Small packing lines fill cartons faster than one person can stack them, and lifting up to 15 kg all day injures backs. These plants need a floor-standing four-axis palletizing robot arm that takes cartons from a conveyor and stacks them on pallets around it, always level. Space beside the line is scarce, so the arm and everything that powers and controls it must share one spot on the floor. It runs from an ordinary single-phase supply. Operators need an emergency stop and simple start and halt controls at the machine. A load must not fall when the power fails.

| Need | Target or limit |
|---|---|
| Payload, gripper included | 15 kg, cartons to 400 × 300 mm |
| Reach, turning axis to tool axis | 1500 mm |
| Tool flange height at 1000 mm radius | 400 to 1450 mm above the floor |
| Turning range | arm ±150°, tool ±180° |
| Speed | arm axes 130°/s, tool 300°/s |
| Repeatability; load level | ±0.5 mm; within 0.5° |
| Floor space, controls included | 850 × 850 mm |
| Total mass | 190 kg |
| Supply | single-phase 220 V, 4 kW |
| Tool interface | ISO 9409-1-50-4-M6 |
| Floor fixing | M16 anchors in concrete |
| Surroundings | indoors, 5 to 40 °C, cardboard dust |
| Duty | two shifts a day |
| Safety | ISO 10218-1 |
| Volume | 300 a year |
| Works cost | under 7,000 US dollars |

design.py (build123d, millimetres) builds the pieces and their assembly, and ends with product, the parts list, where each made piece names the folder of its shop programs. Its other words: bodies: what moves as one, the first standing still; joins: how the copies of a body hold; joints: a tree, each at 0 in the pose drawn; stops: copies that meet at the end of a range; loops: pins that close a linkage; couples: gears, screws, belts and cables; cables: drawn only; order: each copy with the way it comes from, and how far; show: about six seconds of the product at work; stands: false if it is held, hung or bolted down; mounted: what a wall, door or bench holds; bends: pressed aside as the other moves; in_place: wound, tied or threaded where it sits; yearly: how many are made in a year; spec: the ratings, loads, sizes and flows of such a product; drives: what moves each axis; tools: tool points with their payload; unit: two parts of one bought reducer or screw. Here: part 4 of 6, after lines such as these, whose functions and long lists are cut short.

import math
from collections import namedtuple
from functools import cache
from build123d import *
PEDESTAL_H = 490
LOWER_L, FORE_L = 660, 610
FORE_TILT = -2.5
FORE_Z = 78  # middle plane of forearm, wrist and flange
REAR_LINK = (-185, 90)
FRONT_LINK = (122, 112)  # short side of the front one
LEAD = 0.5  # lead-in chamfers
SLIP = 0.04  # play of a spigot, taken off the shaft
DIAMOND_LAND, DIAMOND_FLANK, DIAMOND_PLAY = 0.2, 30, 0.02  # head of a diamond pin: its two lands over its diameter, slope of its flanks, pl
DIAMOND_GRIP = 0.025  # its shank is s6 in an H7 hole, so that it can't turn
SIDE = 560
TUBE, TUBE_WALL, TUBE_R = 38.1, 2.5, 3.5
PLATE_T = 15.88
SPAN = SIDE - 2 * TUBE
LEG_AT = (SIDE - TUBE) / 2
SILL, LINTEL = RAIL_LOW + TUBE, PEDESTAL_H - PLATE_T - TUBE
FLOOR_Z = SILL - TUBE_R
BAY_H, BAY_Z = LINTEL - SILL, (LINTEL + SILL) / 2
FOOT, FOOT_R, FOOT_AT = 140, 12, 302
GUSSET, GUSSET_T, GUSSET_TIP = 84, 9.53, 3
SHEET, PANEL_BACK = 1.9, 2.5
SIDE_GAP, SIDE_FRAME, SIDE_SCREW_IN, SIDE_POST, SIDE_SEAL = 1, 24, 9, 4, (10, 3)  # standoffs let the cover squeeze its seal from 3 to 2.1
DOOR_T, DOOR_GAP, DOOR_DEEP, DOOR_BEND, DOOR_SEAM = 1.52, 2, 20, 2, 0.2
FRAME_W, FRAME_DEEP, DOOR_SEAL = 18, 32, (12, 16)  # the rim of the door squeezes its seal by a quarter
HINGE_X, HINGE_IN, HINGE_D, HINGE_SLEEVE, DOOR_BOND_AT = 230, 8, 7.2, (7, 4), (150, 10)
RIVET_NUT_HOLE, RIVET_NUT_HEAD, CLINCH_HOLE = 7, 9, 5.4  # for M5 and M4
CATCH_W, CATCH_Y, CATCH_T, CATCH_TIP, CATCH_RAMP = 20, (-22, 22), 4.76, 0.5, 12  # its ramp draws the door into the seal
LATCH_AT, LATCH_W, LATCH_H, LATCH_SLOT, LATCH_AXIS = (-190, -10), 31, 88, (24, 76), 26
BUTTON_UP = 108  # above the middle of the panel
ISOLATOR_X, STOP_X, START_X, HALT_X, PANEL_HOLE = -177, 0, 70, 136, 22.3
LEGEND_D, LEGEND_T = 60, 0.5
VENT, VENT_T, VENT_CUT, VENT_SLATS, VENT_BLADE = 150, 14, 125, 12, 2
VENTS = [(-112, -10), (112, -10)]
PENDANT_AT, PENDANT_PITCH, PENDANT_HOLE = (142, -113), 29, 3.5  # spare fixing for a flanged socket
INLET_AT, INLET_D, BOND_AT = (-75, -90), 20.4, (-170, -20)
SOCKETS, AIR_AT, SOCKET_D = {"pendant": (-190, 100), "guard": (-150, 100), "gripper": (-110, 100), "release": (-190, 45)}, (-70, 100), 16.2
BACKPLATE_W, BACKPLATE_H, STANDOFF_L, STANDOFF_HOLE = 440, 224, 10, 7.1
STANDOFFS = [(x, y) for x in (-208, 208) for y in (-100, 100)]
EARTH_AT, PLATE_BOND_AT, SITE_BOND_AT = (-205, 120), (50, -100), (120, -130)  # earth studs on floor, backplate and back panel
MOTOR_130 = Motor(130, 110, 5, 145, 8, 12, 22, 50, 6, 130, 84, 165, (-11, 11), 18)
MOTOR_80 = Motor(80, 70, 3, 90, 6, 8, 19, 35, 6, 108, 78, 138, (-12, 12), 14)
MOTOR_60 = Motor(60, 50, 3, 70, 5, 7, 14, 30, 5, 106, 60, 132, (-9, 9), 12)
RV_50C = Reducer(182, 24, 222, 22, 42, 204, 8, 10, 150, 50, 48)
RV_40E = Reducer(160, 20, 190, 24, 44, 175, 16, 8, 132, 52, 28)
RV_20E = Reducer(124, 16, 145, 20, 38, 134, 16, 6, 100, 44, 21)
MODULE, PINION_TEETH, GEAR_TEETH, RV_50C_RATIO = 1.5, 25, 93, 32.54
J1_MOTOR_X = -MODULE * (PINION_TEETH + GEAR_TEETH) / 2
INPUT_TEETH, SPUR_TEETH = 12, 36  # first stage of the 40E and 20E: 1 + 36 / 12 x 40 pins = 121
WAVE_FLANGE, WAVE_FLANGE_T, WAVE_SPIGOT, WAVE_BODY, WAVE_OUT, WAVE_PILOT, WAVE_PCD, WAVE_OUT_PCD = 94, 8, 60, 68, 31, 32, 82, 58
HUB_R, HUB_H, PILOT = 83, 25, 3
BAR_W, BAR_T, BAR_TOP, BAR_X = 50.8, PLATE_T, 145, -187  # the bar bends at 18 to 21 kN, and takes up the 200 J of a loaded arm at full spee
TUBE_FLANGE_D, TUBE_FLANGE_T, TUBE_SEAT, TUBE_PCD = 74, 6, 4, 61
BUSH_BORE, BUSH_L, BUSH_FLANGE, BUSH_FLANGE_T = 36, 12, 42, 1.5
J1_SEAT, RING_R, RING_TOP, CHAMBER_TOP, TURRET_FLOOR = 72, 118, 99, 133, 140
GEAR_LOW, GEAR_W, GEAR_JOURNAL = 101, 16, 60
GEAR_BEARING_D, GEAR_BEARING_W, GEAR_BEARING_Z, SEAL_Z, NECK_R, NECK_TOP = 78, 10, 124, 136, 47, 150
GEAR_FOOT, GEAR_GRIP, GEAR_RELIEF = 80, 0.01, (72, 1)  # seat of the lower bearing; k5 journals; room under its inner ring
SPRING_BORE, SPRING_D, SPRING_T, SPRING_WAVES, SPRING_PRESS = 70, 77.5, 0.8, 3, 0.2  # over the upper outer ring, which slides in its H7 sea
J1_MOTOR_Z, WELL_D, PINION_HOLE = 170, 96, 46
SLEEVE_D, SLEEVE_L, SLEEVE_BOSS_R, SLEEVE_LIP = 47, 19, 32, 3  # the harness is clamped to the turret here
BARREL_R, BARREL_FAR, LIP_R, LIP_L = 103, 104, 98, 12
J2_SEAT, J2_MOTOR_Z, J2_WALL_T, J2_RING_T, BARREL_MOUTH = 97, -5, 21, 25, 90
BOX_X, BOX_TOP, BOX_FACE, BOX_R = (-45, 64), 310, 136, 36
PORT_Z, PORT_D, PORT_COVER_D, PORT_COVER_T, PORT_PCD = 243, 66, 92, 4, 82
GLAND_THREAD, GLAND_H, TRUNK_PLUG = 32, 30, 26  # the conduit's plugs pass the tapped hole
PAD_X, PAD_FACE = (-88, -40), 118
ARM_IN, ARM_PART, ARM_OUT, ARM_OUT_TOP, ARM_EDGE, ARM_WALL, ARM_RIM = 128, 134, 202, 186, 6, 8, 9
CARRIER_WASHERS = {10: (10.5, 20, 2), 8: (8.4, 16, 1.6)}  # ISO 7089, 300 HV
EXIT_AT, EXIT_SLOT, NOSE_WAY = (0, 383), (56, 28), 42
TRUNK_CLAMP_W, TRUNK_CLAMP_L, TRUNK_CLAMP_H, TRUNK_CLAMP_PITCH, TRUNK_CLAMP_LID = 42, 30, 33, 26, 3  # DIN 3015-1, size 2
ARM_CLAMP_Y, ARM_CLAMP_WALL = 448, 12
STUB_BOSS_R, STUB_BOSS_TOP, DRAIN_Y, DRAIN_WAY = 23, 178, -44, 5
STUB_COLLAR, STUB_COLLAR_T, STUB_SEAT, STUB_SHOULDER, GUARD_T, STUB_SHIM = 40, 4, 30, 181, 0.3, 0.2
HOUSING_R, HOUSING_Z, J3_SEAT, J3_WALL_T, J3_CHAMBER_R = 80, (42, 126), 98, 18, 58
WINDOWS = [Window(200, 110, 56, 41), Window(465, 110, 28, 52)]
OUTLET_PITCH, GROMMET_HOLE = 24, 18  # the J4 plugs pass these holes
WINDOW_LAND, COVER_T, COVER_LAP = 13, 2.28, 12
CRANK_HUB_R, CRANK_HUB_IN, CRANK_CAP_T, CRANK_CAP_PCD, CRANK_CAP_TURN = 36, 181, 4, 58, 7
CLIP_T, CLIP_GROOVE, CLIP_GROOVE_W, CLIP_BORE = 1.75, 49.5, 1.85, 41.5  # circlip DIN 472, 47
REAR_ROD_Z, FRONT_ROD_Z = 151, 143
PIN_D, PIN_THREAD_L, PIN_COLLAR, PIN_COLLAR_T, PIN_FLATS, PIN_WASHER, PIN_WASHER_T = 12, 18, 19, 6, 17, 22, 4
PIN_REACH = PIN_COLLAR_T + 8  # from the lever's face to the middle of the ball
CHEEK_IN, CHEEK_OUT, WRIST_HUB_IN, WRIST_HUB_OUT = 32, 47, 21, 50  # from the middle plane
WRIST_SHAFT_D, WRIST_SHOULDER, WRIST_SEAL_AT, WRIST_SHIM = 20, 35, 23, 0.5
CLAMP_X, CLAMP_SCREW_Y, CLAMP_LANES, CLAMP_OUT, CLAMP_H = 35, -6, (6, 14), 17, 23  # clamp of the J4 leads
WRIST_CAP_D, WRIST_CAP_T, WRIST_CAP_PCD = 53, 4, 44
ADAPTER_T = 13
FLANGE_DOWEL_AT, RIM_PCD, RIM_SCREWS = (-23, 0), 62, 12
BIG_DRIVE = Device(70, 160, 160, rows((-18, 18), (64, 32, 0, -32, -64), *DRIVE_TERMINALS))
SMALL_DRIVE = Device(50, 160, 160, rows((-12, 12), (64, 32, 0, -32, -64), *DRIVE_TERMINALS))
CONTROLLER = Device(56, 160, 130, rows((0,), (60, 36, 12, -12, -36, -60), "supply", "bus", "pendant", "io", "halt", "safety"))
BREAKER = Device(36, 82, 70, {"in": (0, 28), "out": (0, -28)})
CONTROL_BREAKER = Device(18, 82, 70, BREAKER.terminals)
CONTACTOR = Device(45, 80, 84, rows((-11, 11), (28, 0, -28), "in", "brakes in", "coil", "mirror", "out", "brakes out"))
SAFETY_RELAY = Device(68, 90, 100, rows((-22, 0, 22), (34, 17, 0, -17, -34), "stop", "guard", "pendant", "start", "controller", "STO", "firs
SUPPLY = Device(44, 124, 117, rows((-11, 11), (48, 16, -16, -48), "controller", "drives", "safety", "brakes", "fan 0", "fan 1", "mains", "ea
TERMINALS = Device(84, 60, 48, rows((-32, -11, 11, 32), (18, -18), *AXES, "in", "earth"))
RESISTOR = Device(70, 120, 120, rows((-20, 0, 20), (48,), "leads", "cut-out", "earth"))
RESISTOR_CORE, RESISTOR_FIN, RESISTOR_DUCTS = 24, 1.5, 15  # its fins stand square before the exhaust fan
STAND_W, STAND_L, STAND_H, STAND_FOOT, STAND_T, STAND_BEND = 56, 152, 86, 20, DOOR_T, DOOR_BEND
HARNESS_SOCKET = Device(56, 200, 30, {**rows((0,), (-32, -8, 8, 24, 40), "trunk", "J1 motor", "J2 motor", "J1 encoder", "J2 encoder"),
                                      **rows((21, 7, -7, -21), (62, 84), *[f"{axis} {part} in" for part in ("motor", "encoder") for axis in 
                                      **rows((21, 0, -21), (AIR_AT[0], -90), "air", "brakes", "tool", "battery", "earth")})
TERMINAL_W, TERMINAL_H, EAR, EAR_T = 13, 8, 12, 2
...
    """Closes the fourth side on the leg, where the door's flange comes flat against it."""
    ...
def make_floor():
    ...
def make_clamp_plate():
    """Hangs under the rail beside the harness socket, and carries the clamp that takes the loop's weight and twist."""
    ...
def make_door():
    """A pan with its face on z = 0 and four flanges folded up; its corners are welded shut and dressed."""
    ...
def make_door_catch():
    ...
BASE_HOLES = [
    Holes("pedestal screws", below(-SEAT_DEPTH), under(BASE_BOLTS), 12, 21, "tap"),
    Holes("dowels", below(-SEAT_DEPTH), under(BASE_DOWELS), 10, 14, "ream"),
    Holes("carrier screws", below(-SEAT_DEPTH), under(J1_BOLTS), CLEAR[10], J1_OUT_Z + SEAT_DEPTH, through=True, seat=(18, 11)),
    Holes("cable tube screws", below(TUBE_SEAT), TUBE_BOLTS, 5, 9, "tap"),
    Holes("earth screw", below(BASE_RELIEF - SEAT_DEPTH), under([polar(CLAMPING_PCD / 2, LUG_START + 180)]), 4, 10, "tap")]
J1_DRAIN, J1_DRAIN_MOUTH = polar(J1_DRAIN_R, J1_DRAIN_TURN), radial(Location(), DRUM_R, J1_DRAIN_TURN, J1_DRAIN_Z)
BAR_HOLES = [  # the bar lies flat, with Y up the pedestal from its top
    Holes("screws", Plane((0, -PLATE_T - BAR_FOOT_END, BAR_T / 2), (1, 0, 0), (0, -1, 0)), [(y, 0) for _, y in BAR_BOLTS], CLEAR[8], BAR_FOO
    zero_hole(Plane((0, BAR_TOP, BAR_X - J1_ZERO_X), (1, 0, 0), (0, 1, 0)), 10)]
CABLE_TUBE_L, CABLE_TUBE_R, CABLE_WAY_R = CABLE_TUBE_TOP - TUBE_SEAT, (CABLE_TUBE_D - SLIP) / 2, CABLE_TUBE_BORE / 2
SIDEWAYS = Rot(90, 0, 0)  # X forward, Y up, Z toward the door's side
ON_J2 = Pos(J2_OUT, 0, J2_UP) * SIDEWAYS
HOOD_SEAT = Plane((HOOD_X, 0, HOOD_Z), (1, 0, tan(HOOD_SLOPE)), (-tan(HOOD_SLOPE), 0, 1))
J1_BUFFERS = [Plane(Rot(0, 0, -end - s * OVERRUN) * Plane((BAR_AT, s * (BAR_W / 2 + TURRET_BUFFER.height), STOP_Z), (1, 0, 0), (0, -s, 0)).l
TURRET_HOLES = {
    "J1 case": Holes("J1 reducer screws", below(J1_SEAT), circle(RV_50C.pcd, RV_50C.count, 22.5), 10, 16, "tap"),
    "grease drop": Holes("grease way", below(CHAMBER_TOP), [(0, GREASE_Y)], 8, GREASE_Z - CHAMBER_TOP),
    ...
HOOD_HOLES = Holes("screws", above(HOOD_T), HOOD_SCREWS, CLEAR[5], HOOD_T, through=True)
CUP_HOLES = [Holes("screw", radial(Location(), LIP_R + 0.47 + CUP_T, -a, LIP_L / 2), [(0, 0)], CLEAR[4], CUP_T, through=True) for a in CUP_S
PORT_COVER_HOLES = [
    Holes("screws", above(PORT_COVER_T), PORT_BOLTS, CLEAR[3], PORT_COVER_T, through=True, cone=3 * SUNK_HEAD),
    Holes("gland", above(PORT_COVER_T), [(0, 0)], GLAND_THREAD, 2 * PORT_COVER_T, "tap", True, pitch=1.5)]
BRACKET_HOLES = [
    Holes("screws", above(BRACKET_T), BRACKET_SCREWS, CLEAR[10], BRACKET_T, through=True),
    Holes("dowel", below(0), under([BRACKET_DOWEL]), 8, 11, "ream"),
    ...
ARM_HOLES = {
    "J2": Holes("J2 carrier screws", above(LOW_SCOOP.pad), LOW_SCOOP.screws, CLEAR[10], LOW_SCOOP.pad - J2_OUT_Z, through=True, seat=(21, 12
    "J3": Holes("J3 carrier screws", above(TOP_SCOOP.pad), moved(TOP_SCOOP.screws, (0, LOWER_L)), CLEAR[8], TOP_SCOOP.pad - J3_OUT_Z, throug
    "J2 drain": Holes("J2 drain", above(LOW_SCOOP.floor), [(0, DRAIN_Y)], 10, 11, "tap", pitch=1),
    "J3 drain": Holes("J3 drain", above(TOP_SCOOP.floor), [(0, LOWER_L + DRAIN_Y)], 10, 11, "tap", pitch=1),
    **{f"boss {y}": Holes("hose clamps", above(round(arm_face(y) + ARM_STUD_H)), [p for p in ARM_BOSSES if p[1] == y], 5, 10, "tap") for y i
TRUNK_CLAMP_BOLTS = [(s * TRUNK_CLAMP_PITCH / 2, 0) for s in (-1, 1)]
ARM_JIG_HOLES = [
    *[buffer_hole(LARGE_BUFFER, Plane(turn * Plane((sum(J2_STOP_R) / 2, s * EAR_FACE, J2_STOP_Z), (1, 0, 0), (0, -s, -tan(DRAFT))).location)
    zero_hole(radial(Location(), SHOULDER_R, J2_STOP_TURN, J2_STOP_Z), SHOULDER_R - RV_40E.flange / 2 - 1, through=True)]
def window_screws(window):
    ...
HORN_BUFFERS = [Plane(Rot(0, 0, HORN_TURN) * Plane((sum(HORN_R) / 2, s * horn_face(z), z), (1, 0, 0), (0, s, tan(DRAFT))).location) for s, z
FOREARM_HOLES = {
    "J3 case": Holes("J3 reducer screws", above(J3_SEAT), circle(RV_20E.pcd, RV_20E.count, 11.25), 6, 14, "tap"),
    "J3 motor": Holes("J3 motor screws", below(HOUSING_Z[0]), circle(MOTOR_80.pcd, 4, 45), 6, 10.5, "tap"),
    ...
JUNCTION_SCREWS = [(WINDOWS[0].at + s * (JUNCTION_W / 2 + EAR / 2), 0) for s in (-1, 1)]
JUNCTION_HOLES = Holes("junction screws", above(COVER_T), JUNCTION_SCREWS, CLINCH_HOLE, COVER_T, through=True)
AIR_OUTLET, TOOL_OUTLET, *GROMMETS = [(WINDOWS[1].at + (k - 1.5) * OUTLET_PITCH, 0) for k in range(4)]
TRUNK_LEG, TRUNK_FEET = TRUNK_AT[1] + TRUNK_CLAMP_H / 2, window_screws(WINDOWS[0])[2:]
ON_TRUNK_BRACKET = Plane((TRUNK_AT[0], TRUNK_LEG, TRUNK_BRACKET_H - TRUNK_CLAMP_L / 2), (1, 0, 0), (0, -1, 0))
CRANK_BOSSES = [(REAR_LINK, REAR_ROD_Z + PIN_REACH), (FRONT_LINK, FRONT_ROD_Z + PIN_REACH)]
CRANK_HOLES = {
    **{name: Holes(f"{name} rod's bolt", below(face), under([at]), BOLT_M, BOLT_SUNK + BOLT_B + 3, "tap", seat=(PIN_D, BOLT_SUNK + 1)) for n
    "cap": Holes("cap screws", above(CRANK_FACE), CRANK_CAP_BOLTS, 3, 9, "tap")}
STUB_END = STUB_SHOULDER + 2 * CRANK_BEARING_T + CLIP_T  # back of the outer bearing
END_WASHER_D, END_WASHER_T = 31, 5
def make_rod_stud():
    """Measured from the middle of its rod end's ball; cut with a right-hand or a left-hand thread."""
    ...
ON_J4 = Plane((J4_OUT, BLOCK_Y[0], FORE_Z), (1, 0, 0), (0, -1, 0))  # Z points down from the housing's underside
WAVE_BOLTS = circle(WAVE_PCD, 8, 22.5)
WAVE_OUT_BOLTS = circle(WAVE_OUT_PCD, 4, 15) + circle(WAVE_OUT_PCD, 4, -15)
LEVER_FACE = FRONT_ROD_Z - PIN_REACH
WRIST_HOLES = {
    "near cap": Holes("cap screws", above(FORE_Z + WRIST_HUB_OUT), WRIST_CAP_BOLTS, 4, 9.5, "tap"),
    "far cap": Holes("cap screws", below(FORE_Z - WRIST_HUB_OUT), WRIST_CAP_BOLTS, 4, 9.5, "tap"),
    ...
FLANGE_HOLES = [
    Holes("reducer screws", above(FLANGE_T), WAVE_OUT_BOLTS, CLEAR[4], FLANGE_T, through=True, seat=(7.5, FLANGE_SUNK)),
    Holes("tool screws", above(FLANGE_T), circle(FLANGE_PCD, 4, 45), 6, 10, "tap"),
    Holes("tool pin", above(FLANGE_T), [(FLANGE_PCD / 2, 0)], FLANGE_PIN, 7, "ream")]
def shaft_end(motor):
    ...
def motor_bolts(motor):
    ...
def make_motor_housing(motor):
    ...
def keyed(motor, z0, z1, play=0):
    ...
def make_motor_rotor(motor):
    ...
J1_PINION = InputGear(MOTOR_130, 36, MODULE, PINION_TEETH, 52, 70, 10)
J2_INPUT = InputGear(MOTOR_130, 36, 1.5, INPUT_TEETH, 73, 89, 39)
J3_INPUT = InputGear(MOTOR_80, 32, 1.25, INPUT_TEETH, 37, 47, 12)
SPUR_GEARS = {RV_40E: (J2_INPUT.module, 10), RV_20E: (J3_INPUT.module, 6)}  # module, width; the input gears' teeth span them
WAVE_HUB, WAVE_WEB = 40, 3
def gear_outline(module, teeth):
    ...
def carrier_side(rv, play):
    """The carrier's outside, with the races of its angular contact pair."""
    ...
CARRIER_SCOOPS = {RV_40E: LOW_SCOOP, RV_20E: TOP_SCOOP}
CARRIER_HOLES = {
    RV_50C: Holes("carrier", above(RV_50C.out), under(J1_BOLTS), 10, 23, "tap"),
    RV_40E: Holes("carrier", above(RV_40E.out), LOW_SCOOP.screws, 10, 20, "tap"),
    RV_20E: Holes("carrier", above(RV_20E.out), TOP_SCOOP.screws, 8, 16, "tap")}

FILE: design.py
def make_reducer_carrier(rv):
    side, back = carrier_side(rv, 0), 4 - rv.spigot_l
    r = side[0][0]
    with BuildPart() as carrier:
        add(turned((0, back), (r, back), *side, (r, rv.out - LEAD), (r - LEAD, rv.out), (0, rv.out)))
        if rv is RV_50C:
            seat = J1_SEAT - GEAR_FOOT
            cut(stepped_bore(back, 1, (GEAR_BEARING_D, seat), (GEAR_RELIEF[0], seat + GEAR_RELIEF[1]), (rv.bore, rv.out)))
            drill(Holes("grease way", above(rv.out), under([J1_DRAIN]), DRAIN_WAY, rv.out - back, through=True))
        else:
            cut(rod(rv.bore, back, 10))
            module, wide = SPUR_GEARS[rv]
            for at in circle(module * (INPUT_TEETH + SPUR_TEETH), 2):  # spur gears on the crankshafts, up to the roots of their teeth
                add(rod(module * (SPUR_TEETH - 2.5), back, back - wide, at))
            scoop = CARRIER_SCOOPS[rv]
            drill(Holes("dowels", above(rv.out), scoop.dowels, scoop.dowel, scoop.dowel + 3, "ream"), Holes("grease way", above(rv.out), [(0, DRAIN_Y)], DRAIN_WAY, rv.out - back, through=True))
        drill(CARRIER_HOLES[rv])
    return carrier.part


def make_centre_gear():
    """Runs in two ball bearings, and touches nothing else."""
    with BuildPart() as gear:
        add(rod(GEAR_JOURNAL + GEAR_GRIP, GEAR_FOOT + 0.3, GEAR_BEARING_Z + GEAR_BEARING_W - 0.3))
        add(rod(GEAR_JOURNAL + 5, GEAR_FOOT + GEAR_BEARING_W, GEAR_BEARING_Z))
        extrude(above(GEAR_LOW) * gear_outline(MODULE, GEAR_TEETH), GEAR_W)
        cut(rod(RV_50C.bore, 0, NECK_TOP))
    return gear.part


BALL_R, BALLS = 2.4, 24


def make_gear_bearing_outer():
    with BuildPart() as ring:
        add(turned((GEAR_BEARING_D / 2 - 2.8, 0), (GEAR_BEARING_D / 2, 0, 0.3), (GEAR_BEARING_D / 2, GEAR_BEARING_W, 0.3), (GEAR_BEARING_D / 2 - 2.8, GEAR_BEARING_W)))
        with Locations((0, 0, GEAR_BEARING_W / 2)):
            Torus((GEAR_BEARING_D + GEAR_JOURNAL) / 4, BALL_R + 0.03, mode=Mode.SUBTRACT)
    return ring.part


def make_gear_bearing_inner():
    with BuildPart() as ring:
        add(turned((GEAR_JOURNAL / 2, 0, 0.3), (GEAR_JOURNAL / 2 + 2.8, 0), (GEAR_JOURNAL / 2 + 2.8, GEAR_BEARING_W), (GEAR_JOURNAL / 2, GEAR_BEARING_W, 0.3)))
        with Locations(*[(*at, GEAR_BEARING_W / 2) for at in circle((GEAR_BEARING_D + GEAR_JOURNAL) / 2, BALLS, 5)]):
            Sphere(BALL_R)
    return ring.part


def make_wave_spring():
    """Takes up the end play of the centre gear and preloads both its bearings; its crests press into ring and shoulder."""
    rise = SEAL_Z - GEAR_BEARING_Z - GEAR_BEARING_W - SPRING_T + 2 * SPRING_PRESS
    rims = [Edge.make_spline([Vector(*polar(d / 2, a), rise * math.sin(math.radians(SPRING_WAVES * a / 2)) ** 2 - SPRING_PRESS) for a in range(-25, 326, 5)]) for d in (SPRING_BORE, SPRING_D)]
    with BuildPart() as spring:
        add(Solid.extrude(Face.make_surface_from_curves(*rims), (0, 0, SPRING_T)))
    return spring.part


def make_o_ring(bore, cord):
    with BuildPart() as ring:
        Torus((bore + cord) / 2, cord / 2)
    return ring.part


WAVE_HOLES = Holes("flange", above(WAVE_FLANGE_T), WAVE_BOLTS, CLEAR[4], WAVE_FLANGE_T, through=True)
WAVE_OUT_HOLES = Holes("output", above(WAVE_OUT), WAVE_OUT_BOLTS, 4, 9.5, "tap")
WAVE_RIM_HOLES = Holes("screws of the bearing's ring", above(WAVE_OUT), circle(RIM_PCD, RIM_SCREWS), 3, 12, "tap", seat=(7, 3.2))
WAVE_RACE = [(26, WAVE_FLANGE_T), (26, 11), (28, 11), (28, 14), (WAVE_HUB / 2 + 0.5, 14)]  # crossed roller bearing


def make_wave_housing():
    r = (WAVE_SPIGOT - SLIP) / 2
    with BuildPart() as housing:
        add(turned((WAVE_HUB / 2 + 0.5, -PILOT), (r - LEAD, -PILOT), (r, LEAD - PILOT), (r, 0), (WAVE_FLANGE / 2 - LEAD, 0), (WAVE_FLANGE / 2, LEAD), (WAVE_FLANGE / 2, WAVE_FLANGE_T), *WAVE_RACE))
        drill(WAVE_HOLES)
    return housing.part


def make_wave_output():
    r, pilot, play = WAVE_BODY / 2, (WAVE_PILOT - SLIP) / 2, 0.05
    race = [(26 + play, WAVE_FLANGE_T + 0.5), (26 + play, 11 - play), (28 + play, 11 - play), (28 + play, 14 + play), (WAVE_HUB / 2 + 0.5, 14 + play)]
    with BuildPart() as output:
        add(turned(*race, (WAVE_HUB / 2 + 0.5, 26), (0, 26), (0, WAVE_OUT + PILOT), (pilot - LEAD, WAVE_OUT + PILOT), (pilot, WAVE_OUT + PILOT - LEAD), (pilot, WAVE_OUT), (r - LEAD, WAVE_OUT), (r, WAVE_OUT - LEAD), (r, WAVE_FLANGE_T + 0.5)))
        drill(WAVE_OUT_HOLES, WAVE_RIM_HOLES, Holes("dowel", above(WAVE_OUT), [FLANGE_DOWEL_AT], 4, 5, "ream"))
    return output.part


def make_wave_generator():
    start, end = ADAPTER_T - 2, MOTOR_60.shaft_l + WAVE_WEB
    with BuildPart() as generator:
        add(rod(WAVE_HUB, start, end))
        cut(stepped_bore(start, 1, (MOTOR_60.shaft + 0.02, MOTOR_60.shaft_l)), keyed(MOTOR_60, 0, MOTOR_60.shaft_l, 0.01), rod(CLEAR[4], 0, end))
    return generator.part


# ---------------------------------------------------------------- bought: fasteners and fittings
def socket(across, top, deep):
    with BuildPart() as key:
        with BuildSketch(above(top)):
            RegularPolygon(across / 2, 6, major_radius=False)
        extrude(amount=-deep)
    return key.part


@cache
def make_screw(standard, d, length):
    head, key = CAP_HEAD[d]
    shank = [(0, -length), (d / 2 - PITCH[d] / 2, -length), (d / 2, PITCH[d] / 2 - length)]
    if standard == "ISO4762":
        top, profile = d, [(d / 2, 0), (head / 2, 0), (head / 2, 0.9 * d), (head / 2 - 0.1 * d, d)]
    elif standard == "ISO7380":
        top, key, profile = 0.55 * d, {4: 2.5, 5: 3}[d], [(d / 2, 0), (0.95 * d, 0), (0.95 * d, 0.08 * d), (0.72 * d, 0.38 * d), (0.4 * d, 0.55 * d)]
    else:
        top, key, profile = 0, {3: 2, 8: 5}[d], [(d / 2, d / 2 * (1 - SUNK_HEAD)), (d / 2 * SUNK_HEAD, 0)]
    with BuildPart() as screw:
        add(turned(*shank, *profile, (0, top)))
        cut(socket(key, top, 0.55 * d if top == d else 0.35 * d))
    return screw.part


def make_dowel(d, length):
    return turned((0, 0), (d / 2 - 0.3, 0), (d / 2, 1), (d / 2, length - 1), (d / 2 - 0.3, length), (0, length))


def make_diamond_pin(d, shank_l, head_l, play=DIAMOND_PLAY):
    """A round shank above z = 0; the head below it bears only on two lands, which face along Y."""
    r, head = (d + DIAMOND_GRIP) / 2, (d - play) / 2
    ridge = head * (DIAMOND_LAND + math.sqrt(1 - DIAMOND_LAND ** 2) * tan(DIAMOND_FLANK))
    with BuildPart() as pin:
        add(turned((0, -head_l), (head - LEAD, -head_l), (head, 1 - head_l), (head, 0), (r, 0), (r, shank_l - 1), (r - 0.3, shank_l), (0, shank_l)))
        with BuildSketch():
            Circle(d)
            add(outline((ridge, 0), (0, ridge / tan(DIAMOND_FLANK)), (-ridge, 0), (0, -ridge / tan(DIAMOND_FLANK))), mode=Mode.SUBTRACT)
        extrude(amount=-head_l, mode=Mode.SUBTRACT)
    return pin.part


def make_nut(d, across, height):
    corner = across / math.sqrt(3)
    with BuildPart() as nut:
        add(socket(across, height, height))
        add(turned((d / 2, 0), (across / 2, 0), (corner + 0.1, 0.18 * height), (corner + 0.1, 0.82 * height), (across / 2, height), (d / 2, height)), mode=Mode.INTERSECT)
    return nut.part


def make_washer(bore, d, thick):
    return turned((bore / 2, 0), (d / 2, 0), (d / 2, thick), (bore / 2, thick))


def make_clinch_nut():
    return turned((2, -0.9), (CLINCH_HOLE / 2, -0.9), (CLINCH_HOLE / 2, 0), (3.95, 0), (3.95, 2), (2, 2))


def make_rivet_nut():
    """As it is sold; setting folds its neck behind the tube's wall."""
    r, head = RIVET_NUT_HOLE / 2 - 0.05, RIVET_NUT_HEAD / 2
    return turned((2.5, -12), (r, -12), (r, r - head), (head, 0), (2.8, 0), (2.8, -6.5), (2.5, -6.5))


def make_push_plug(hole):
    r = hole / 2
    return turned((0, -6), (r - 0.3, -6), (r + 0.3, -4), (r + 0.3, 0), (r + 1, 0), (r + 1, 1), (0, 1))


def make_buffer(buffer):
    r, stud = buffer.d / 2, buffer.thread / 2
    return turned((0, -buffer.stud), (stud, -buffer.stud), (stud, 0), (r, 0), (r, buffer.height, 1), (0, buffer.height))


def make_tube_bush():
    bore, r = BUSH_BORE / 2, CABLE_WAY_R + 0.02
    return turned((bore, -BUSH_L), (r, -BUSH_L), (r, 0), (BUSH_FLANGE / 2, 0), (BUSH_FLANGE / 2, BUSH_FLANGE_T), (bore, BUSH_FLANGE_T, 1))


def make_lead_clamp():
    with BuildPart() as clamp:
        add(block((-5, 5), (CLAMP_SCREW_Y - 6, CLAMP_LANES[1] + 6), (0, -CLAMP_H)))
        cut(rod(CLEAR[4], 0, -CLAMP_H, (0, CLAMP_SCREW_Y)), *[Pos(0, y, -CLAMP_OUT) * Rot(0, 90, 0) * rod(LEAD_D, -5, 5) for y in CLAMP_LANES])
    return clamp.part


def make_trunk_clamp():
    """Two ribbed halves and a steel lid; the cable runs along Y."""
    with BuildPart() as clamp:
        Box(TRUNK_CLAMP_W, TRUNK_CLAMP_L, TRUNK_CLAMP_H + TRUNK_CLAMP_LID, align=LOW)
        cut(Pos(0, 0, TRUNK_CLAMP_H / 2) * SIDEWAYS * rod(TRUNK_D, -TRUNK_CLAMP_L, TRUNK_CLAMP_L), *[rod(CLEAR[6], 0, TRUNK_CLAMP_W, at) for at in TRUNK_CLAMP_BOLTS])
    return clamp.part


def make_loop_clamp():
    """The five cables run along Y."""
    with BuildPart() as clamp:
        Box(LOOP_CLAMP_L, LOOP_CLAMP_H, LOOP_CLAMP_T, align=LOW)
        cut(*[Pos(LOOP_CLAMP_Y - HARNESS_SOCKET.terminals[name][1], 0, CLAMP_PLATE_X - SOCKET_X) * SIDEWAYS * rod(d, -LOOP_CLAMP_H, LOOP_CLAMP_H) for name, (d, _) in LANES.items()])
        cut(*[rod(CLEAR[4], 0, LOOP_CLAMP_T, at) for at in CLAMP_PLATE_HOLES.points])
    return clamp.part


def make_sealing_disc():
    bore, lip, high = CRANK_BEARING_BORE / 2 + 0.05, CRANK_BEARING_OD / 2 - 0.6, GUARD_T + CRANK_BEARING_T - CRANK_BEARING_CW - 0.05
    return turned((bore, 0), (lip, 0), (lip, high), (lip - GUARD_T, high), (lip - GUARD_T, GUARD_T), (bore, GUARD_T))


EXIT_WAY = (0, 0.8, -0.6)  # of the conduit, where it leaves the lower arm


def make_arm_grommet():
    with BuildPart() as grommet:
        for grow, z, thick in ((2, -2, 2), (0, 0, ARM_WALL), (2, ARM_WALL, 2)):
            with BuildSketch(above(z)):
                SlotOverall(EXIT_SLOT[0] + 2 * grow, EXIT_SLOT[1] + 2 * grow, rotation=90)
            extrude(amount=thick)
        cut(Plane((0, 0, ARM_WALL / 2), (1, 0, 0), EXIT_WAY) * rod(TRUNK_D, -30, 30))
    return grommet.part


def make_cable_sleeve():
    """The flat of its lip lies against the J1 motor's flange, so that it turns with the turret."""
    r = SLEEVE_D / 2
    with BuildPart() as sleeve:
        add(turned((0, -SLEEVE_L), (r - 1, -SLEEVE_L), (r + 0.2, 1 - SLEEVE_L), (r + 0.2, 0), (r + 5, 0), (r + 5, SLEEVE_LIP), (0, SLEEVE_LIP)))
        cut(block((-SLEEVE_D, J1_MOTOR_X + MOTOR_130.frame / 2 + 0.1), (-SLEEVE_D, SLEEVE_D), (0, SLEEVE_LIP)))
        cut(*[rod(d, -SLEEVE_L, SLEEVE_LIP, lane) for d, lane in LANES.values()])
    return sleeve.part


def make_taper_plug(d):
    with BuildPart() as plug:
        add(rod(d, -8, 0))
        cut(socket(d / 2, 0, 4))
    return plug.part


def make_circlip():
    with BuildPart() as clip:
        add(make_washer(CLIP_BORE, CLIP_GROOVE, CLIP_T))
        cut(block((0, CLIP_GROOVE), (-4, 4), (0, CLIP_T)))
    return clip.part


def make_gland():
    with BuildPart() as gland:
        add([socket(38, 8, 8), socket(34, 22, 12), rod(GLAND_THREAD, -9, 0), turned((0, 0), (16, 0), (16, GLAND_H, 7), (0, GLAND_H))])
        cut(rod(TRUNK_D, -9, GLAND_H))
    return gland.part


def make_grommet():
    r, bore = GROMMET_HOLE / 2, LEAD_D / 2 + 0.2
    return turned((bore, -1.5), (r + 1.5, -1.5), (r + 1.5, 0), (r, 0), (r, COVER_T), (r + 1.5, COVER_T), (r + 1.5, COVER_T + 1.5), (bore, COVER_T + 1.5))


# ---------------------------------------------------------------- bought: cabinet fittings
VENT_COLLAR, VENT_BAND, VENT_BASE = 12, 22, 5
FAN_HOLES = Holes("fan screws", below(-VENT_COLLAR), [(x * FAN_P / 2, y * FAN_P / 2) for x, y in CORNERS], 4, 11, "tap")


def barb(y, way, length, sheet=SHEET):
    """A catch behind the panel, on a wall at y."""
    with BuildPart() as part:
        extrude(Plane.YZ * outline((y - way, -sheet - 0.05), (y + way * 0.8, -sheet - 0.05), (y, -sheet - 6), (y - way, -sheet - 6)), length / 2, both=True)
    return part.part


def make_vent():
    low, collar = VENT_BAND - VENT / 2, VENT_CUT - 0.4
    pitch = (VENT - VENT_BAND) / VENT_SLATS
    slats = [p for k in range(VENT_SLATS) for p in ((low + k * pitch, VENT_BASE), (low + k * pitch + 3.5, VENT_BASE), (low + k * pitch + 1, VENT_T), (low + k * pitch + 3, VENT_T))]
    with BuildPart() as vent:
        extrude(Plane.YZ * outline((-VENT / 2, 0), (-VENT / 2, VENT_T), (low - pitch + 3, VENT_T), *slats, (VENT / 2, VENT_BASE), (VENT / 2, 0)), VENT / 2, both=True)
        add([block((s * VENT / 2, s * (VENT / 2 - 2)), (-VENT / 2, VENT / 2 - 3), (0, VENT_BASE + 3)) for s in (-1, 1)])
        slot = outline((3 - pitch, VENT_T), (3 - VENT_BLADE, VENT_T), (pitch - VENT_BLADE, VENT_BASE), (pitch - VENT_BLADE, 0), (0, 0), (0, VENT_BASE))
        for k in range(VENT_SLATS - 1):
            extrude(Plane.YZ * Pos(low + k * pitch, 0) * slot, collar / 2 - 3, both=True, mode=Mode.SUBTRACT)
        with BuildSketch():
            RectangleRounded(collar, collar, 2)
            RectangleRounded(collar - 4, collar - 4, 1, mode=Mode.SUBTRACT)
            with Locations(*[(x * (FAN_P / 2 + 2.5), y * (FAN_P / 2 + 2.5)) for x, y in CORNERS]):
                Rectangle(13, 13)
        extrude(amount=-VENT_COLLAR)
        add([barb(s * collar / 2, s, 30) for s in (-1, 1)])
        drill(FAN_HOLES)
    return vent.part


ISOLATOR_PLATE, ISOLATOR_T, ISOLATOR_BODY, ISOLATOR_DEEP, NECK_D, NECK_L = 80, 7, 58, 50, 22, 14


def make_isolator_plate():
    with BuildPart() as plate:
        with BuildSketch():
            RectangleRounded(ISOLATOR_PLATE, ISOLATOR_PLATE, 4)
        extrude(amount=ISOLATOR_T)
        add([turned((0, 0), (31, 0), (29, ISOLATOR_T + 4), (0, ISOLATOR_T + 4)), rod(NECK_D, -NECK_L, 0), key_lug(NECK_D, SHEET)])
        cut(rod(8.1, -NECK_L, ISOLATOR_T + 4))
    return plate.part


def make_isolator_knob():
    z = ISOLATOR_T + 4.1
    with BuildPart() as knob:
        add(turned((0, -NECK_L), (4, -NECK_L), (4, z), (24, z), (22, z + 12, 6), (9, z + 16), (8, z + 22, 2), (0, z + 22)))
        extrude(above(z + 4) * belt((0, 0, 7), (0, -35, 5)), 14)
    return knob.part


def make_isolator_contacts():
    with BuildPart() as contacts:
        add(block((-ISOLATOR_BODY / 2, ISOLATOR_BODY / 2), (-ISOLATOR_BODY / 2, ISOLATOR_BODY / 2), (-SHEET, TERMINAL_H - ISOLATOR_DEEP)))
        add([block((-20, 20), (s * 12, s * 26), (TERMINAL_H - ISOLATOR_DEEP, -ISOLATOR_DEEP)) for s in (-1, 1)])
        cut(rod(NECK_D, 0, -NECK_L - 1))
    return contacts.part


INLET_NECK, INLET_DEEP = 20, 22


def make_mains_inlet():
    with BuildPart() as inlet:
        add([turned((0, -INLET_DEEP), (INLET_NECK / 2, -INLET_DEEP), (INLET_NECK / 2, 0), (18, 0), (18, 4), (15, 4), (15, 22), (13, 22), (13, 6), (0, 6))])
        add([rod(3.5, 5, 18, at) for at in circle(13, 3, 90)])
    return inlet.part


SOCKET_NECK, SOCKET_DEEP, AIR_DEEP = 16, 19, 13


def make_air_coupling():
    with BuildPart() as coupling:
        add([socket(19, 5, 5), turned((0, -AIR_DEEP), (SOCKET_NECK / 2, -AIR_DEEP), (SOCKET_NECK / 2, 0), (6, 0), (6, 12), (0, 12))])
        cut(rod(LEAD_D, -AIR_DEEP, 12))
    return coupling.part


def make_stop_legend():
    with BuildPart() as legend:
        extrude(disc(LEGEND_D / 2) - keyed_hole(PANEL_HOLE), LEGEND_T)
    return legend.part


def make_signal_socket():
    return turned((0, -SOCKET_DEEP), (4, -SOCKET_DEEP), (4, -15), (SOCKET_NECK / 2, -15), (SOCKET_NECK / 2, 0), (10, 0), (10, 4), (6, 4), (6, -5), (4.2, -5), (4.2, 3.5), (0, 3.5))


LATCH_T, LATCH_DEEP, TONGUE_Z = 5, 16, -FRAME_DEEP - SHEET - CATCH_T
TONGUE_HOLES = Holes("tongue screw", below(TONGUE_Z - 2.8), [(0, 0)], 4, 10, "tap")


def make_latch_housing():
    with BuildPart() as housing:
        with BuildSketch():
            SlotOverall(LATCH_H, LATCH_W, rotation=90)
        extrude(amount=LATCH_T)
        fillet(housing.edges().group_by(Axis.Z)[-1], 2.5)
        with BuildSketch():
            RectangleRounded(LATCH_SLOT[0] - 0.4, LATCH_SLOT[1] - 0.4, 6)
            with Locations((0, -8)):
                Rectangle(LATCH_SLOT[0] - 4, 44, mode=Mode.SUBTRACT)
        extrude(amount=-LATCH_DEEP)
        add([Pos(0, -8) * Rot(0, 0, 90) * barb(s * (LATCH_SLOT[0] / 2 - 0.2), s, 20, DOOR_T) for s in (-1, 1)])
        add(rod(14, 0, LATCH_T + 3, (0, -29)))  # lock barrel
        cut(block((-0.7, 0.7), (-33, -25), (LATCH_T, LATCH_T + 3)), rod(10.1, -LATCH_DEEP, LATCH_T, (0, LATCH_AXIS)))
    return housing.part


def make_latch_handle():
    with BuildPart() as handle:
        extrude(above(LATCH_T + 0.05) * outline((-8.5, -46, 2), (8.5, -46, 2), (8.5, 9, 8), (-8.5, 9, 8)), 3.5)
        add([rod(10, TONGUE_Z, LATCH_T + 1), rod(14, -LATCH_DEEP - 0.05, TONGUE_Z), block((-3.5, 3.5), (-3.5, 3.5), (TONGUE_Z, TONGUE_Z - 2.8))])
        drill(TONGUE_HOLES)
    return handle.part


def make_latch_tongue():
    with BuildPart() as tongue:
        with BuildSketch():
            add(belt((0, 0, 9), (-35, 0, 7)))
            Rectangle(7.05, 7.05, mode=Mode.SUBTRACT)
        extrude(amount=-3)
    return tongue.part


DIN_W, DIN_H = 35, 7.5  # EN 60715 top hat rail


def make_din_rail():
    half = [(13.5, 0), (13.5, DIN_H - 1), (DIN_W / 2, DIN_H - 1), (DIN_W / 2, DIN_H), (12.5, DIN_H), (12.5, 1)]
    with BuildPart() as rail:
        extrude(Plane.YZ * outline(*half, *[(-y, z) for y, z in half[::-1]]), DIN_L / 2, both=True)
        cut(*[rod(CLEAR[4], 0, 1, (x - DIN_X, 0)) for x, _ in DIN_SCREWS])
    return rail.part


def make_device(device, on_rail=False, fins=0):
    """A case with its terminals in front, and two ears or a clip for the rail."""
    w, h = device.width / 2, device.height / 2
    with BuildPart() as case:
        with BuildSketch():
            RectangleRounded(device.width, device.height, 2)
        extrude(amount=device.depth)
        if on_rail:
            for s in (-1, 1):
                edge = DIN_W / 2 + 0.1
                extrude(Plane.YZ * outline(*[(s * y, z) for y, z in ((edge, 0), (edge, -1.05), (edge - 0.7, -1.05), (edge, -6), (edge + 1.5, -6), (edge + 1.5, 0))]), 8, both=True)
        else:
            add(block((-9, 9), (-h - EAR, h + EAR), (0, EAR_T)))
            cut(*[rod(CLEAR[4], 0, EAR_T, at) for at in ears(device)])
        if fins:
            cut(*[block((w - fins, w), (-h, h), (z, z + 6)) for z in range(8, device.depth - 50, 9)])
        for name, (x, y) in device.terminals.items():
            if name == "trunk":
                add(rod(TRUNK_PLUG, device.depth, device.depth + TERMINAL_H, (x, y)))
            else:
                add(block((x - TERMINAL_W / 2, x + TERMINAL_W / 2), (y - TERMINAL_W / 2, y + TERMINAL_W / 2), (device.depth, device.depth + TERMINAL_H)))
    return case.part


def make_resistor():
    """The winding lies in the core of a heat sink, with a row of air ducts to each side."""
    pitch = (RESISTOR.depth - 6 + RESISTOR_FIN) / RESISTOR_DUCTS
    with BuildPart() as resistor:
        add(make_device(RESISTOR))
        cut(*[block((-RESISTOR.width, RESISTOR.width), (s * RESISTOR_CORE / 2, s * (RESISTOR.height / 2 - 3)), (3 + k * pitch, 3 + (k + 1) * pitch - RESISTOR_FIN)) for k in range(RESISTOR_DUCTS) for s in (-1, 1)])
    return resistor.part


def make_junction():
    w, h, deep = JUNCTION_STUB
    with BuildPart() as junction:
        add([block((-JUNCTION_W / 2, JUNCTION_W / 2), (-JUNCTION_H / 2, JUNCTION_H / 2), (0, JUNCTION_T)), block((-JUNCTION_W / 2 - EAR, JUNCTION_W / 2 + EAR), (-9, 9), (0, EAR_T))])
        with BuildSketch():
            RectangleRounded(w, h, 2)
        extrude(amount=-deep)
        add([rod(TRUNK_PLUG if name == "trunk" else TERMINAL_W, 0, JUNCTION_T + TERMINAL_H, at) for name, at in JUNCTION_PLUGS.items()])
        cut(*[rod(CLEAR[4], 0, EAR_T, (x - WINDOWS[0].at, y)) for x, y in JUNCTION_SCREWS])
    return junction.part


def make_earth_lug():
    with BuildPart() as lug_part:
        add([rod(9, 0, LUG_T), block((0, 10), (-2.5, 2.5), (0, LUG_T)), block((8, 18), (-3, 3), (0, 6))])
        cut(rod(CLEAR[4], 0, LUG_T))
    return lug_part.part


# ---------------------------------------------------------------- where things stand
def on(frame, holes, lift=0):
    return [frame * place for place in seats(holes, lift)]


FLIP = Rot(180, 0, 0)
TOP = Pos(0, 0, PEDESTAL_H)
SHOULDER = TOP * ON_J2
ELBOW = SHOULDER * Pos(0, LOWER_L)
FOREARM = ELBOW * Rot(0, 0, FORE_TILT)
WRIST = ELBOW * Pos(*polar(FORE_L, FORE_TILT))
J1_REDUCER, J1_MOTOR = TOP * Pos(0, 0, J1_SEAT) * FLIP, TOP * Pos(J1_MOTOR_X, 0, J1_MOTOR_Z) * FLIP
J2_REDUCER, J2_MOTOR = SHOULDER * Pos(0, 0, J2_SEAT), SHOULDER * Pos(0, 0, J2_MOTOR_Z) * Rot(0, 0, 180)
J3_CASE, J3_CARRIER, J3_MOTOR = FOREARM * Pos(0, 0, J3_SEAT), ELBOW * Pos(0, 0, J3_SEAT), FOREARM * Pos(0, 0, HOUSING_Z[0])
J4_SEAT = WRIST * ON_J4.location
J4_MOTOR, J4_REDUCER = J4_SEAT * Rot(0, 0, -90), J4_SEAT * Pos(0, 0, ADAPTER_T)
FLANGE = J4_REDUCER * Pos(0, 0, WAVE_OUT)
HOOD, CUP = TOP * HOOD_SEAT.location, SHOULDER * Pos(0, 0, -BARREL_FAR) * FLIP
PORT, BRACKET = TOP * SIDEWAYS * Pos(0, PORT_Z, BOX_FACE), TOP * SIDEWAYS * Pos(0, 0, PAD_FACE)
COVERS = [FOREARM * below(w.face).location for w in WINDOWS]
JUNCTION = COVERS[0] * Pos(WINDOWS[0].at, 0, COVER_T)
TRUNK_BRACKET = COVERS[0] * Pos(0, 0, COVER_T)

TRUNK_CLAMPS = [SHOULDER * Pos(0, ARM_CLAMP_Y, ARM_IN) * FLIP, TRUNK_BRACKET * ON_TRUNK_BRACKET.location]
TRUNK_CLAMP_SCREWS = [clamp * Pos(*at) for clamp in TRUNK_CLAMPS for at in TRUNK_CLAMP_BOLTS]
WRIST_SIDES = [WRIST * Pos(0, 0, FORE_Z), WRIST * Pos(0, 0, FORE_Z) * FLIP]
CRANK_BEARINGS = [ELBOW * Pos(0, 0, STUB_SHOULDER + CRANK_BEARING_T) * FLIP, ELBOW * Pos(0, 0, STUB_END - CRANK_BEARING_T)]
WRIST_BEARINGS = [side * Pos(0, 0, WRIST_SHOULDER + WRIST_BEARING_T) * FLIP for side in WRIST_SIDES]
PINS = [SHOULDER * Pos(*REAR_LINK, REAR_ROD_Z - PIN_REACH + 0.05), WRIST * Pos(*FRONT_LINK, LEVER_FACE)]
CRANK_SEATS = [ELBOW * Pos(*at, face) * FLIP for at, face in CRANK_BOSSES]  # Z points to the rod
TURRET_BUFFERS, LARGE_BUFFERS = [TOP * face.location for face in J1_BUFFERS], [SHOULDER * holes.plane.location for holes in ARM_JIG_HOLES[:2]]
ELBOW_BUFFERS, WRIST_BUFFER = [FOREARM * face.location for face in HORN_BUFFERS], FOREARM * FOREARM_HOLES["wrist buffer"].plane.location
STOP_BAR = TOP * Plane((BAR_X, 0, 0), (0, -1, 0), (-1, 0, 0)).location
GEAR_BEARINGS = [TOP * Pos(0, 0, z) for z in (GEAR_BEARING_Z, GEAR_FOOT)]
LEAD_CLAMP = WRIST * Pos(CLAMP_X, 0, FORE_Z - CHEEK_OUT)
REAR_ROD = Pos((SHOULDER * Pos(*REAR_LINK, REAR_ROD_Z)).position)
FRONT_ROD = Pos((ELBOW * Pos(*FRONT_LINK, FRONT_ROD_Z)).position) * Rot(0, 90 - FORE_TILT, 0)
RIGHT_ENDS = [REAR_ROD, FRONT_ROD]  # Z points into the rod
LEFT_ENDS = [REAR_ROD * Pos(0, 0, LOWER_L) * Rot(0, 180, 0), FRONT_ROD * Pos(0, 0, FORE_L) * Rot(0, 180, 0)]
BALLS_AT = [RIGHT_ENDS[0], LEFT_ENDS[0], RIGHT_ENDS[1], LEFT_ENDS[1]]

QUARTERS = [Rot(0, 0, 90 * k) for k in range(4)]
PANEL_AT = SIDE / 2 - PANEL_BACK
CONTROLS = Plane((-PANEL_AT, 0, BAY_Z), (0, -1, 0), (-1, 0, 0)).location  # Z points out of the cabinet
INLET_SIDE = Plane((PANEL_AT, 0, BAY_Z), (0, 1, 0), (1, 0, 0)).location
SIDE_SEAT = INLET_SIDE * Pos(0, 0, -SHEET - SIDE_POST)
BACK = Pos(0, PANEL_AT, BAY_Z) * SIDEWAYS  # Z points in
BACKPLATE = BACK * Pos(0, 0, STANDOFF_L)
WALL_FACE, FLOOR_FACE = BACKPLATE * Pos(0, 0, SHEET), Pos(0, 0, FLOOR_Z)
DOOR = Pos(0, -SIDE / 2, BAY_Z) * Rot(-90, 0, 0)
LATCH = Pos(0, -SIDE / 2, BAY_Z) * SIDEWAYS * Pos(*LATCH_AT)
HANDLE = LATCH * Pos(0, LATCH_AXIS)
HINGES = [Pos(HINGE_X, HINGE_IN - SIDE / 2, SILL), Pos(HINGE_X, HINGE_IN - SIDE / 2, LINTEL) * FLIP]
ALONG_X = Pos(-SPAN / 2, -LEG_AT) * Rot(0, 90, 0) * Rot(0, 0, 90)  # a rail of the door's side, its Y up
RAIL_HEIGHTS = (SILL - TUBE / 2, LINTEL + TUBE / 2)
ESTOP, ISOLATOR = CONTROLS * Pos(STOP_X, BUTTON_UP, LEGEND_T), CONTROLS * Pos(ISOLATOR_X, BUTTON_UP)
BUTTONS = [CONTROLS * Pos(x, BUTTON_UP) for x in (START_X, HALT_X)]
FANS = [CONTROLS * Pos(*VENTS[0], -VENT_COLLAR - FAN_T) * Rot(0, 0, 180), CONTROLS * Pos(*VENTS[1], -VENT_COLLAR) * FLIP]  # the first blows in at the drives, the second out through the resistor's fins
INLET = INLET_SIDE * Pos(*INLET_AT)
SIGNALS = {name: INLET_SIDE * Pos(*at) for name, at in SOCKETS.items()}
TOOL_SOCKET, AIR_OUT = (COVERS[1] * Pos(*at, COVER_T) for at in (TOOL_OUTLET, AIR_OUTLET))
AIR_IN = INLET_SIDE * Pos(*AIR_AT)
BOARD = FLOOR_FACE * Pos(*FLOOR_AT["board"], BOARD_POST[1] - SHEET)
EARTH = FLOOR_FACE * Pos(*EARTH_AT, TOOTHED_T) * Rot(0, 0, -90)
BOND = INLET_SIDE * Pos(*BOND_AT, -SHEET - TOOTHED_T) * FLIP
DOOR_BOND = Pos(DOOR_BOND_AT[0], DOOR_BOND_AT[1] - SIDE / 2, SILL + DOOR_GAP + DOOR_T + TOOTHED_T)
PLATE_BOND, SITE_BOND = WALL_FACE * Pos(*PLATE_BOND_AT, TOOTHED_T) * Rot(0, 0, 180), BACK * Pos(*SITE_BOND_AT, -TOOTHED_T) * FLIP
BASE_BOND = on(TOP, BASE_HOLES[4], TOOTHED_T)[0]
STUDS = [EARTH, BOND, DOOR_BOND, PLATE_BOND, SITE_BOND]
LUGS = [*STUDS, BASE_BOND]
STAND = FLOOR_FACE * Pos(*FLOOR_AT["resistor"])
CLAMP_PLATE = Plane((CLAMP_PLATE_X + CLAMP_PLATE_T, LOOP_CLAMP_Y, LINTEL - LOOP_CLAMP_DROP), (0, -1, 0), (-1, 0, 0)).location  # Z points into the cabinet
CLINCH_NUTS = [frame * Pos(*at) * FLIP for frame, holes in (
    (COVERS[0], JUNCTION_HOLES), (BACKPLATE, BACKPLATE_HOLES[0]), (FLOOR_FACE * Pos(0, 0, -SHEET), FLOOR_HOLES[0]), (STAND * Pos(0, 0, STAND_H - STAND_T), STAND_HOLES)) for at in holes.points]
FITTED = {  # every case in the cabinet, with its place
    **{axis: (SMALL_DRIVE if axis == "J4" else BIG_DRIVE, WALL_FACE * Pos(*at)) for axis, at in DRIVES_AT.items()},
    "controller": (CONTROLLER, WALL_FACE * Pos(*CONTROLLER_AT)),
    **{name: (device, FLOOR_FACE * Pos(DIN_AT[name], DIN_Y, DIN_H)) for name, device in (("breaker", BREAKER), ("first", CONTACTOR), ("second", CONTACTOR), ("terminals", TERMINALS), ("control", CONTROL_BREAKER), ("safety", SAFETY_RELAY), ("supply", SUPPLY))},
    **{name: (device, FLOOR_FACE * Pos(*FLOOR_AT[name])) for name, device in FLOOR_CASES.items()},
    "resistor": (RESISTOR, STAND * Pos(0, 0, STAND_H)),
    "socket": (HARNESS_SOCKET, TOP * Pos(SOCKET_X, 0, -PLATE_T) * Rot(0, 180, 0))}


SCREWS = {  # standard, thread, length, places; those of the arm are of class 12.9, and like its rod pins and the door's pivots they go in with threadlocker
    "Base screw": ("ISO4762", 12, 30, [TOP * Pos(*at, -PLATE_T) * FLIP for at in BASE_BOLTS]),
    "Stop bar screw": ("ISO4762", 8, 25, on(STOP_BAR, BAR_HOLES[0])),
    "J1 carrier screw": ("ISO4762", 10, 35, on(TOP, BASE_HOLES[2])),
    "Cable tube screw": ("ISO4762", 5, 12, on(TOP, BASE_HOLES[3], TUBE_FLANGE_T)),
    "J1 case screw": ("ISO4762", 10, 35, on(TOP, TURRET_HOLES["J1 case"], RV_50C.flange_t)),
    "J1 motor screw": ("ISO4762", 8, 25, on(J1_MOTOR, motor_bolts(MOTOR_130))),
    "J2 motor screw": ("ISO4762", 8, 20, on(J2_MOTOR, motor_bolts(MOTOR_130))),
    "Pinion screw": ("ISO4762", 6, 25, on(J1_MOTOR, shaft_end(MOTOR_130), J1_PINION.web)),
    "J2 gear screw": ("ISO4762", 6, 55, on(J2_MOTOR, shaft_end(MOTOR_130), J2_INPUT.web)),
    "J2 case screw": ("ISO4762", 8, 35, on(TOP, TURRET_HOLES["J2 case"], RV_40E.flange_t)),
    "J2 carrier screw": ("ISO4762", 10, 35, on(SHOULDER, ARM_HOLES["J2"], CARRIER_WASHERS[10][2])),  # 38 kN each: their friction bears 1600 N m
    "Hood screw": ("ISO4762", 5, 12, on(HOOD, HOOD_HOLES)),
    "Motor cup screw": ("ISO7380", 4, 10, [place for holes in CUP_HOLES for place in on(CUP, holes)]),
    "Cable cover screw": ("ISO10642", 3, 10, on(PORT, PORT_COVER_HOLES[0])),
    "Bracket screw": ("ISO4762", 10, 30, on(BRACKET, BRACKET_HOLES[0])),
    "Stay screw": ("ISO4762", 8, 30, on(BRACKET, BRACKET_HOLES[3])),
    "J3 carrier screw": ("ISO4762", 8, 30, on(SHOULDER, ARM_HOLES["J3"], CARRIER_WASHERS[8][2])),  # 24 kN each: 800 N m
    "J3 case screw": ("ISO4762", 6, 30, on(FOREARM, FOREARM_HOLES["J3 case"], RV_20E.flange_t)),
    "J3 motor screw": ("ISO4762", 6, 16, on(J3_MOTOR, motor_bolts(MOTOR_80))),
    "J3 gear screw": ("ISO4762", 5, 25, on(J3_MOTOR, shaft_end(MOTOR_80), J3_INPUT.web)),
    "Forearm cover screw": ("ISO7380", 4, 8, [cover * Pos(*at, COVER_T) for cover, window in zip(COVERS, WINDOWS) for at in window_screws(window) if at not in TRUNK_FEET]),
    "Trunk bracket screw": ("ISO7380", 4, 10, [TRUNK_BRACKET * Pos(*at, COVER_T) for at in TRUNK_FEET]),
    "Trunk clamp screw": ("ISO4762", 6, 45, [at * Pos(0, 0, TRUNK_CLAMP_H + TRUNK_CLAMP_LID) for at in TRUNK_CLAMP_SCREWS]),
    "Junction screw": ("ISO4762", 4, 8, on(COVERS[0], JUNCTION_HOLES, EAR_T)),
    "Stub screw": ("ISO10642", 8, 20, [ELBOW * Pos(0, 0, STUB_END + END_WASHER_T)]),
    "Crank cap screw": ("ISO10642", 3, 10, on(ELBOW, CRANK_HOLES["cap"], CRANK_CAP_T)),
    "Pin screw": ("ISO4762", 6, 12, [pin * Pos(0, 0, PIN_COLLAR_T + ROD_END_B + PIN_WASHER_T) for pin in PINS]),
    "Wrist cap screw": ("ISO4762", 4, 12, on(WRIST, WRIST_HOLES["near cap"], WRIST_CAP_T) + on(WRIST, WRIST_HOLES["far cap"], WRIST_CAP_T)),
    "J4 reducer screw": ("ISO4762", 4, 30, on(J4_REDUCER, WAVE_HOLES)),
    "J4 motor screw": ("ISO4762", 5, 16, on(J4_MOTOR, motor_bolts(MOTOR_60))),
    "Generator screw": ("ISO4762", 4, 12, on(J4_MOTOR, shaft_end(MOTOR_60), WAVE_WEB)),
    "Flange screw": ("ISO4762", 4, 16, on(FLANGE, FLANGE_HOLES[0])),
    "Rim screw": ("ISO4762", 3, 8, on(J4_REDUCER, WAVE_RIM_HOLES)),
    "Lead clamp screw": ("ISO4762", 4, 30, on(WRIST, WRIST_HOLES["clamp"], CLAMP_H)),
    "Backplate screw": ("ISO4762", 5, 8, [WALL_FACE * Pos(*at) for at in STANDOFFS]),
    "Drive screw": ("ISO4762", 4, 8, [WALL_FACE * Pos(*p, EAR_T) for device, at in WALL_DEVICES for p in ears(device, at)]),
    "Rail screw": ("ISO7380", 4, 6, [FLOOR_FACE * Pos(*at, 1) for at in DIN_SCREWS]),
    "Floor screw": ("ISO4762", 4, 8, [FLOOR_FACE * Pos(*at, EAR_T) for at in FLOOR_EARS]),
    "Stand screw": ("ISO4762", 4, 8, [FLOOR_FACE * Pos(*at, STAND_T) for at in STAND_SCREWS]),
    "Resistor screw": ("ISO4762", 4, 8, on(STAND, STAND_HOLES, EAR_T)),
    "Loop clamp screw": ("ISO4762", 4, 55, on(CLAMP_PLATE, CLAMP_PLATE_HOLES, LOOP_CLAMP_T)),
    "Socket screw": ("ISO4762", 4, 8, on(TOP, TOP_PLATE_HOLES[3], EAR_T)),
    "Earth screw": ("ISO4762", 4, 10, [BASE_BOND * Pos(0, 0, LUG_T)]),
    "Board screw": ("ISO4762", 3, 6, [BOARD * Pos(*at, BOARD_T) for at in BOARD_SCREWS]),
    "Fan screw": ("ISO4762", 4, 35, [place for at in VENTS for place in on(CONTROLS * Pos(*at), FAN_HOLES, FAN_T)]),
    "Door pivot screw": ("ISO7380", 5, 16, [hinge * Pos(0, 0, HINGE_SLEEVE[1]) for hinge in HINGES]),
    "Side cover screw": ("ISO7380", 4, 8, [INLET_SIDE * Pos(*at) for at in SIDE_SCREWS]),
    "Tongue screw": ("ISO7380", 4, 8, [HANDLE * Pos(0, 0, TONGUE_Z - 3) * FLIP])}


def screws(name):
    *size, places = SCREWS[name]
    return [place * make_screw(*size) for place in places]


def dowel_place(x, y, z):
    """A pilot, or a round dowel across the axis, places a piece, and one diamond pin clocks it, with its lands square to the radius."""
    return Pos(x, y, z) * Rot(0, 0, math.degrees(math.atan2(y, x)))


def each(places, piece):
    return [place * piece for place in places]


if __name__ == "__main__":
    big_motor, big_rotor, stud, rod_end, lock_nut = make_motor_housing(MOTOR_130), make_motor_rotor(MOTOR_130), make_rod_stud(), make_rod_end_body(), make_nut(PIN_D, 18, 6)
    assembly = Compound(children=[
        *each([q * Pos(-FOOT_AT, -FOOT_AT) * Rot(0, 0, 180) for q in QUARTERS], make_foot_plate()),  # Foot plate
        *each([q * Pos(-LEG_AT, -LEG_AT, PLATE_T) for q in QUARTERS], make_leg()),  # Leg
        *each([q * Pos(-LEG_AT, -LEG_AT, PLATE_T) * Rot(0, 0, turn) * Pos(TUBE / 2, GUSSET_T / 2) * SIDEWAYS for q in QUARTERS for turn in (180, 270)], make_gusset()),  # Gusset
        *each([Pos(0, 0, z) * Rot(0, flip, 0) * ALONG_X for z, flip in zip(RAIL_HEIGHTS, (0, 180))], make_drilled_rail()),  # Drilled rail
        *each([q * Pos(0, 0, z) * ALONG_X for q in QUARTERS[1:] for z in RAIL_HEIGHTS], make_rail()),  # Rail
        TOP * make_top_plate(),  # Top plate-1
        CLAMP_PLATE * make_clamp_plate(),  # Clamp plate-1
        FLOOR_FACE * Pos(0, 0, -SHEET) * make_floor(),  # Floor-1
        CONTROLS * Pos(0, 0, -SHEET) * make_control_panel(),  # Control panel-1
        *each([CONTROLS * Pos(*at) for at in PENDANT_HOLES], make_push_plug(PENDANT_HOLE)),  # Panel plug
        BACK * make_back_panel(),  # Back panel-1
        INLET_SIDE * Pos(0, 0, -SHEET) * make_side_cover(),  # Side cover-1
        SIDE_SEAT * make_side_frame(),  # Side frame-1
        *each([SIDE_SEAT * Pos(*at) for at in SIDE_SCREWS], make_washer(4, STANDOFF_HOLE, SIDE_POST)),  # Side standoff
        SIDE_SEAT * Pos(0, 0, SHEET) * border(SIDE_FRAME - SIDE_SEAL[0], *SIDE_SEAL),  # Side seal-1
        DOOR * Pos(0, 0, FRAME_DEEP) * make_door_frame(),  # Door frame-1

        DOOR * Pos(0, 0, DOOR_SEAL_Z) * make_door_seal(),  # Door seal-1
        DOOR * Pos(SPAN / 2, 0, DOOR_SEAL_Z) * make_hinge_seal(),  # Hinge seal-1
        DOOR * Pos(-SPAN / 2, -LATCH_AT[1] - LATCH_AXIS, FRAME_DEEP + SHEET) * make_door_catch(),  # Door catch-1
        DOOR * make_door(),  # Door-1
        *each(HINGES, make_rivet_nut()),  # Rivet nut
        HINGES[0] * make_washer(8.4, 16, DOOR_GAP),  # Door washer-1
        *each(HINGES, make_washer(5.2, *HINGE_SLEEVE)),  # Door pivot
        LATCH * make_latch_housing(),  # Latch housing-1
        HANDLE * make_latch_handle(),  # Latch handle-1
        HANDLE * Pos(0, 0, TONGUE_Z) * make_latch_tongue(),  # Latch tongue-1
        *each([TOP * Pos(x * LEG_AT, y * LEG_AT) for x, y in CORNERS], make_eye_bolt()),  # Lifting eye
        *each([CONTROLS * Pos(*at) for at in VENTS], make_vent()),  # Vent
        *each(FANS, make_fan_frame()),  # Fan frame
        *each(FANS, make_fan_rotor()),  # Fan rotor
        ISOLATOR * make_isolator_plate(),  # Isolator plate-1
        ISOLATOR * make_isolator_knob(),  # Isolator knob-1
        ISOLATOR * make_isolator_contacts(),  # Isolator contacts-1
        ESTOP * Pos(0, 0, -LEGEND_T) * make_stop_legend(),  # Stop legend-1
        ESTOP * make_estop_body(),  # Emergency stop body-1
        ESTOP * make_estop_head(),  # Emergency stop head-1
        ESTOP * Pos(0, 0, ESTOP_PANEL - SHEET - LEGEND_T) * make_estop_nut(),  # Emergency stop nut-1
        ESTOP * make_estop_contacts(),  # Emergency stop contacts-1
        *each(BUTTONS, make_button_barrel()),  # Button barrel
        BUTTONS[0] * make_button_button(),  # Start button-1
        BUTTONS[1] * make_button_button(),  # Halt button-1
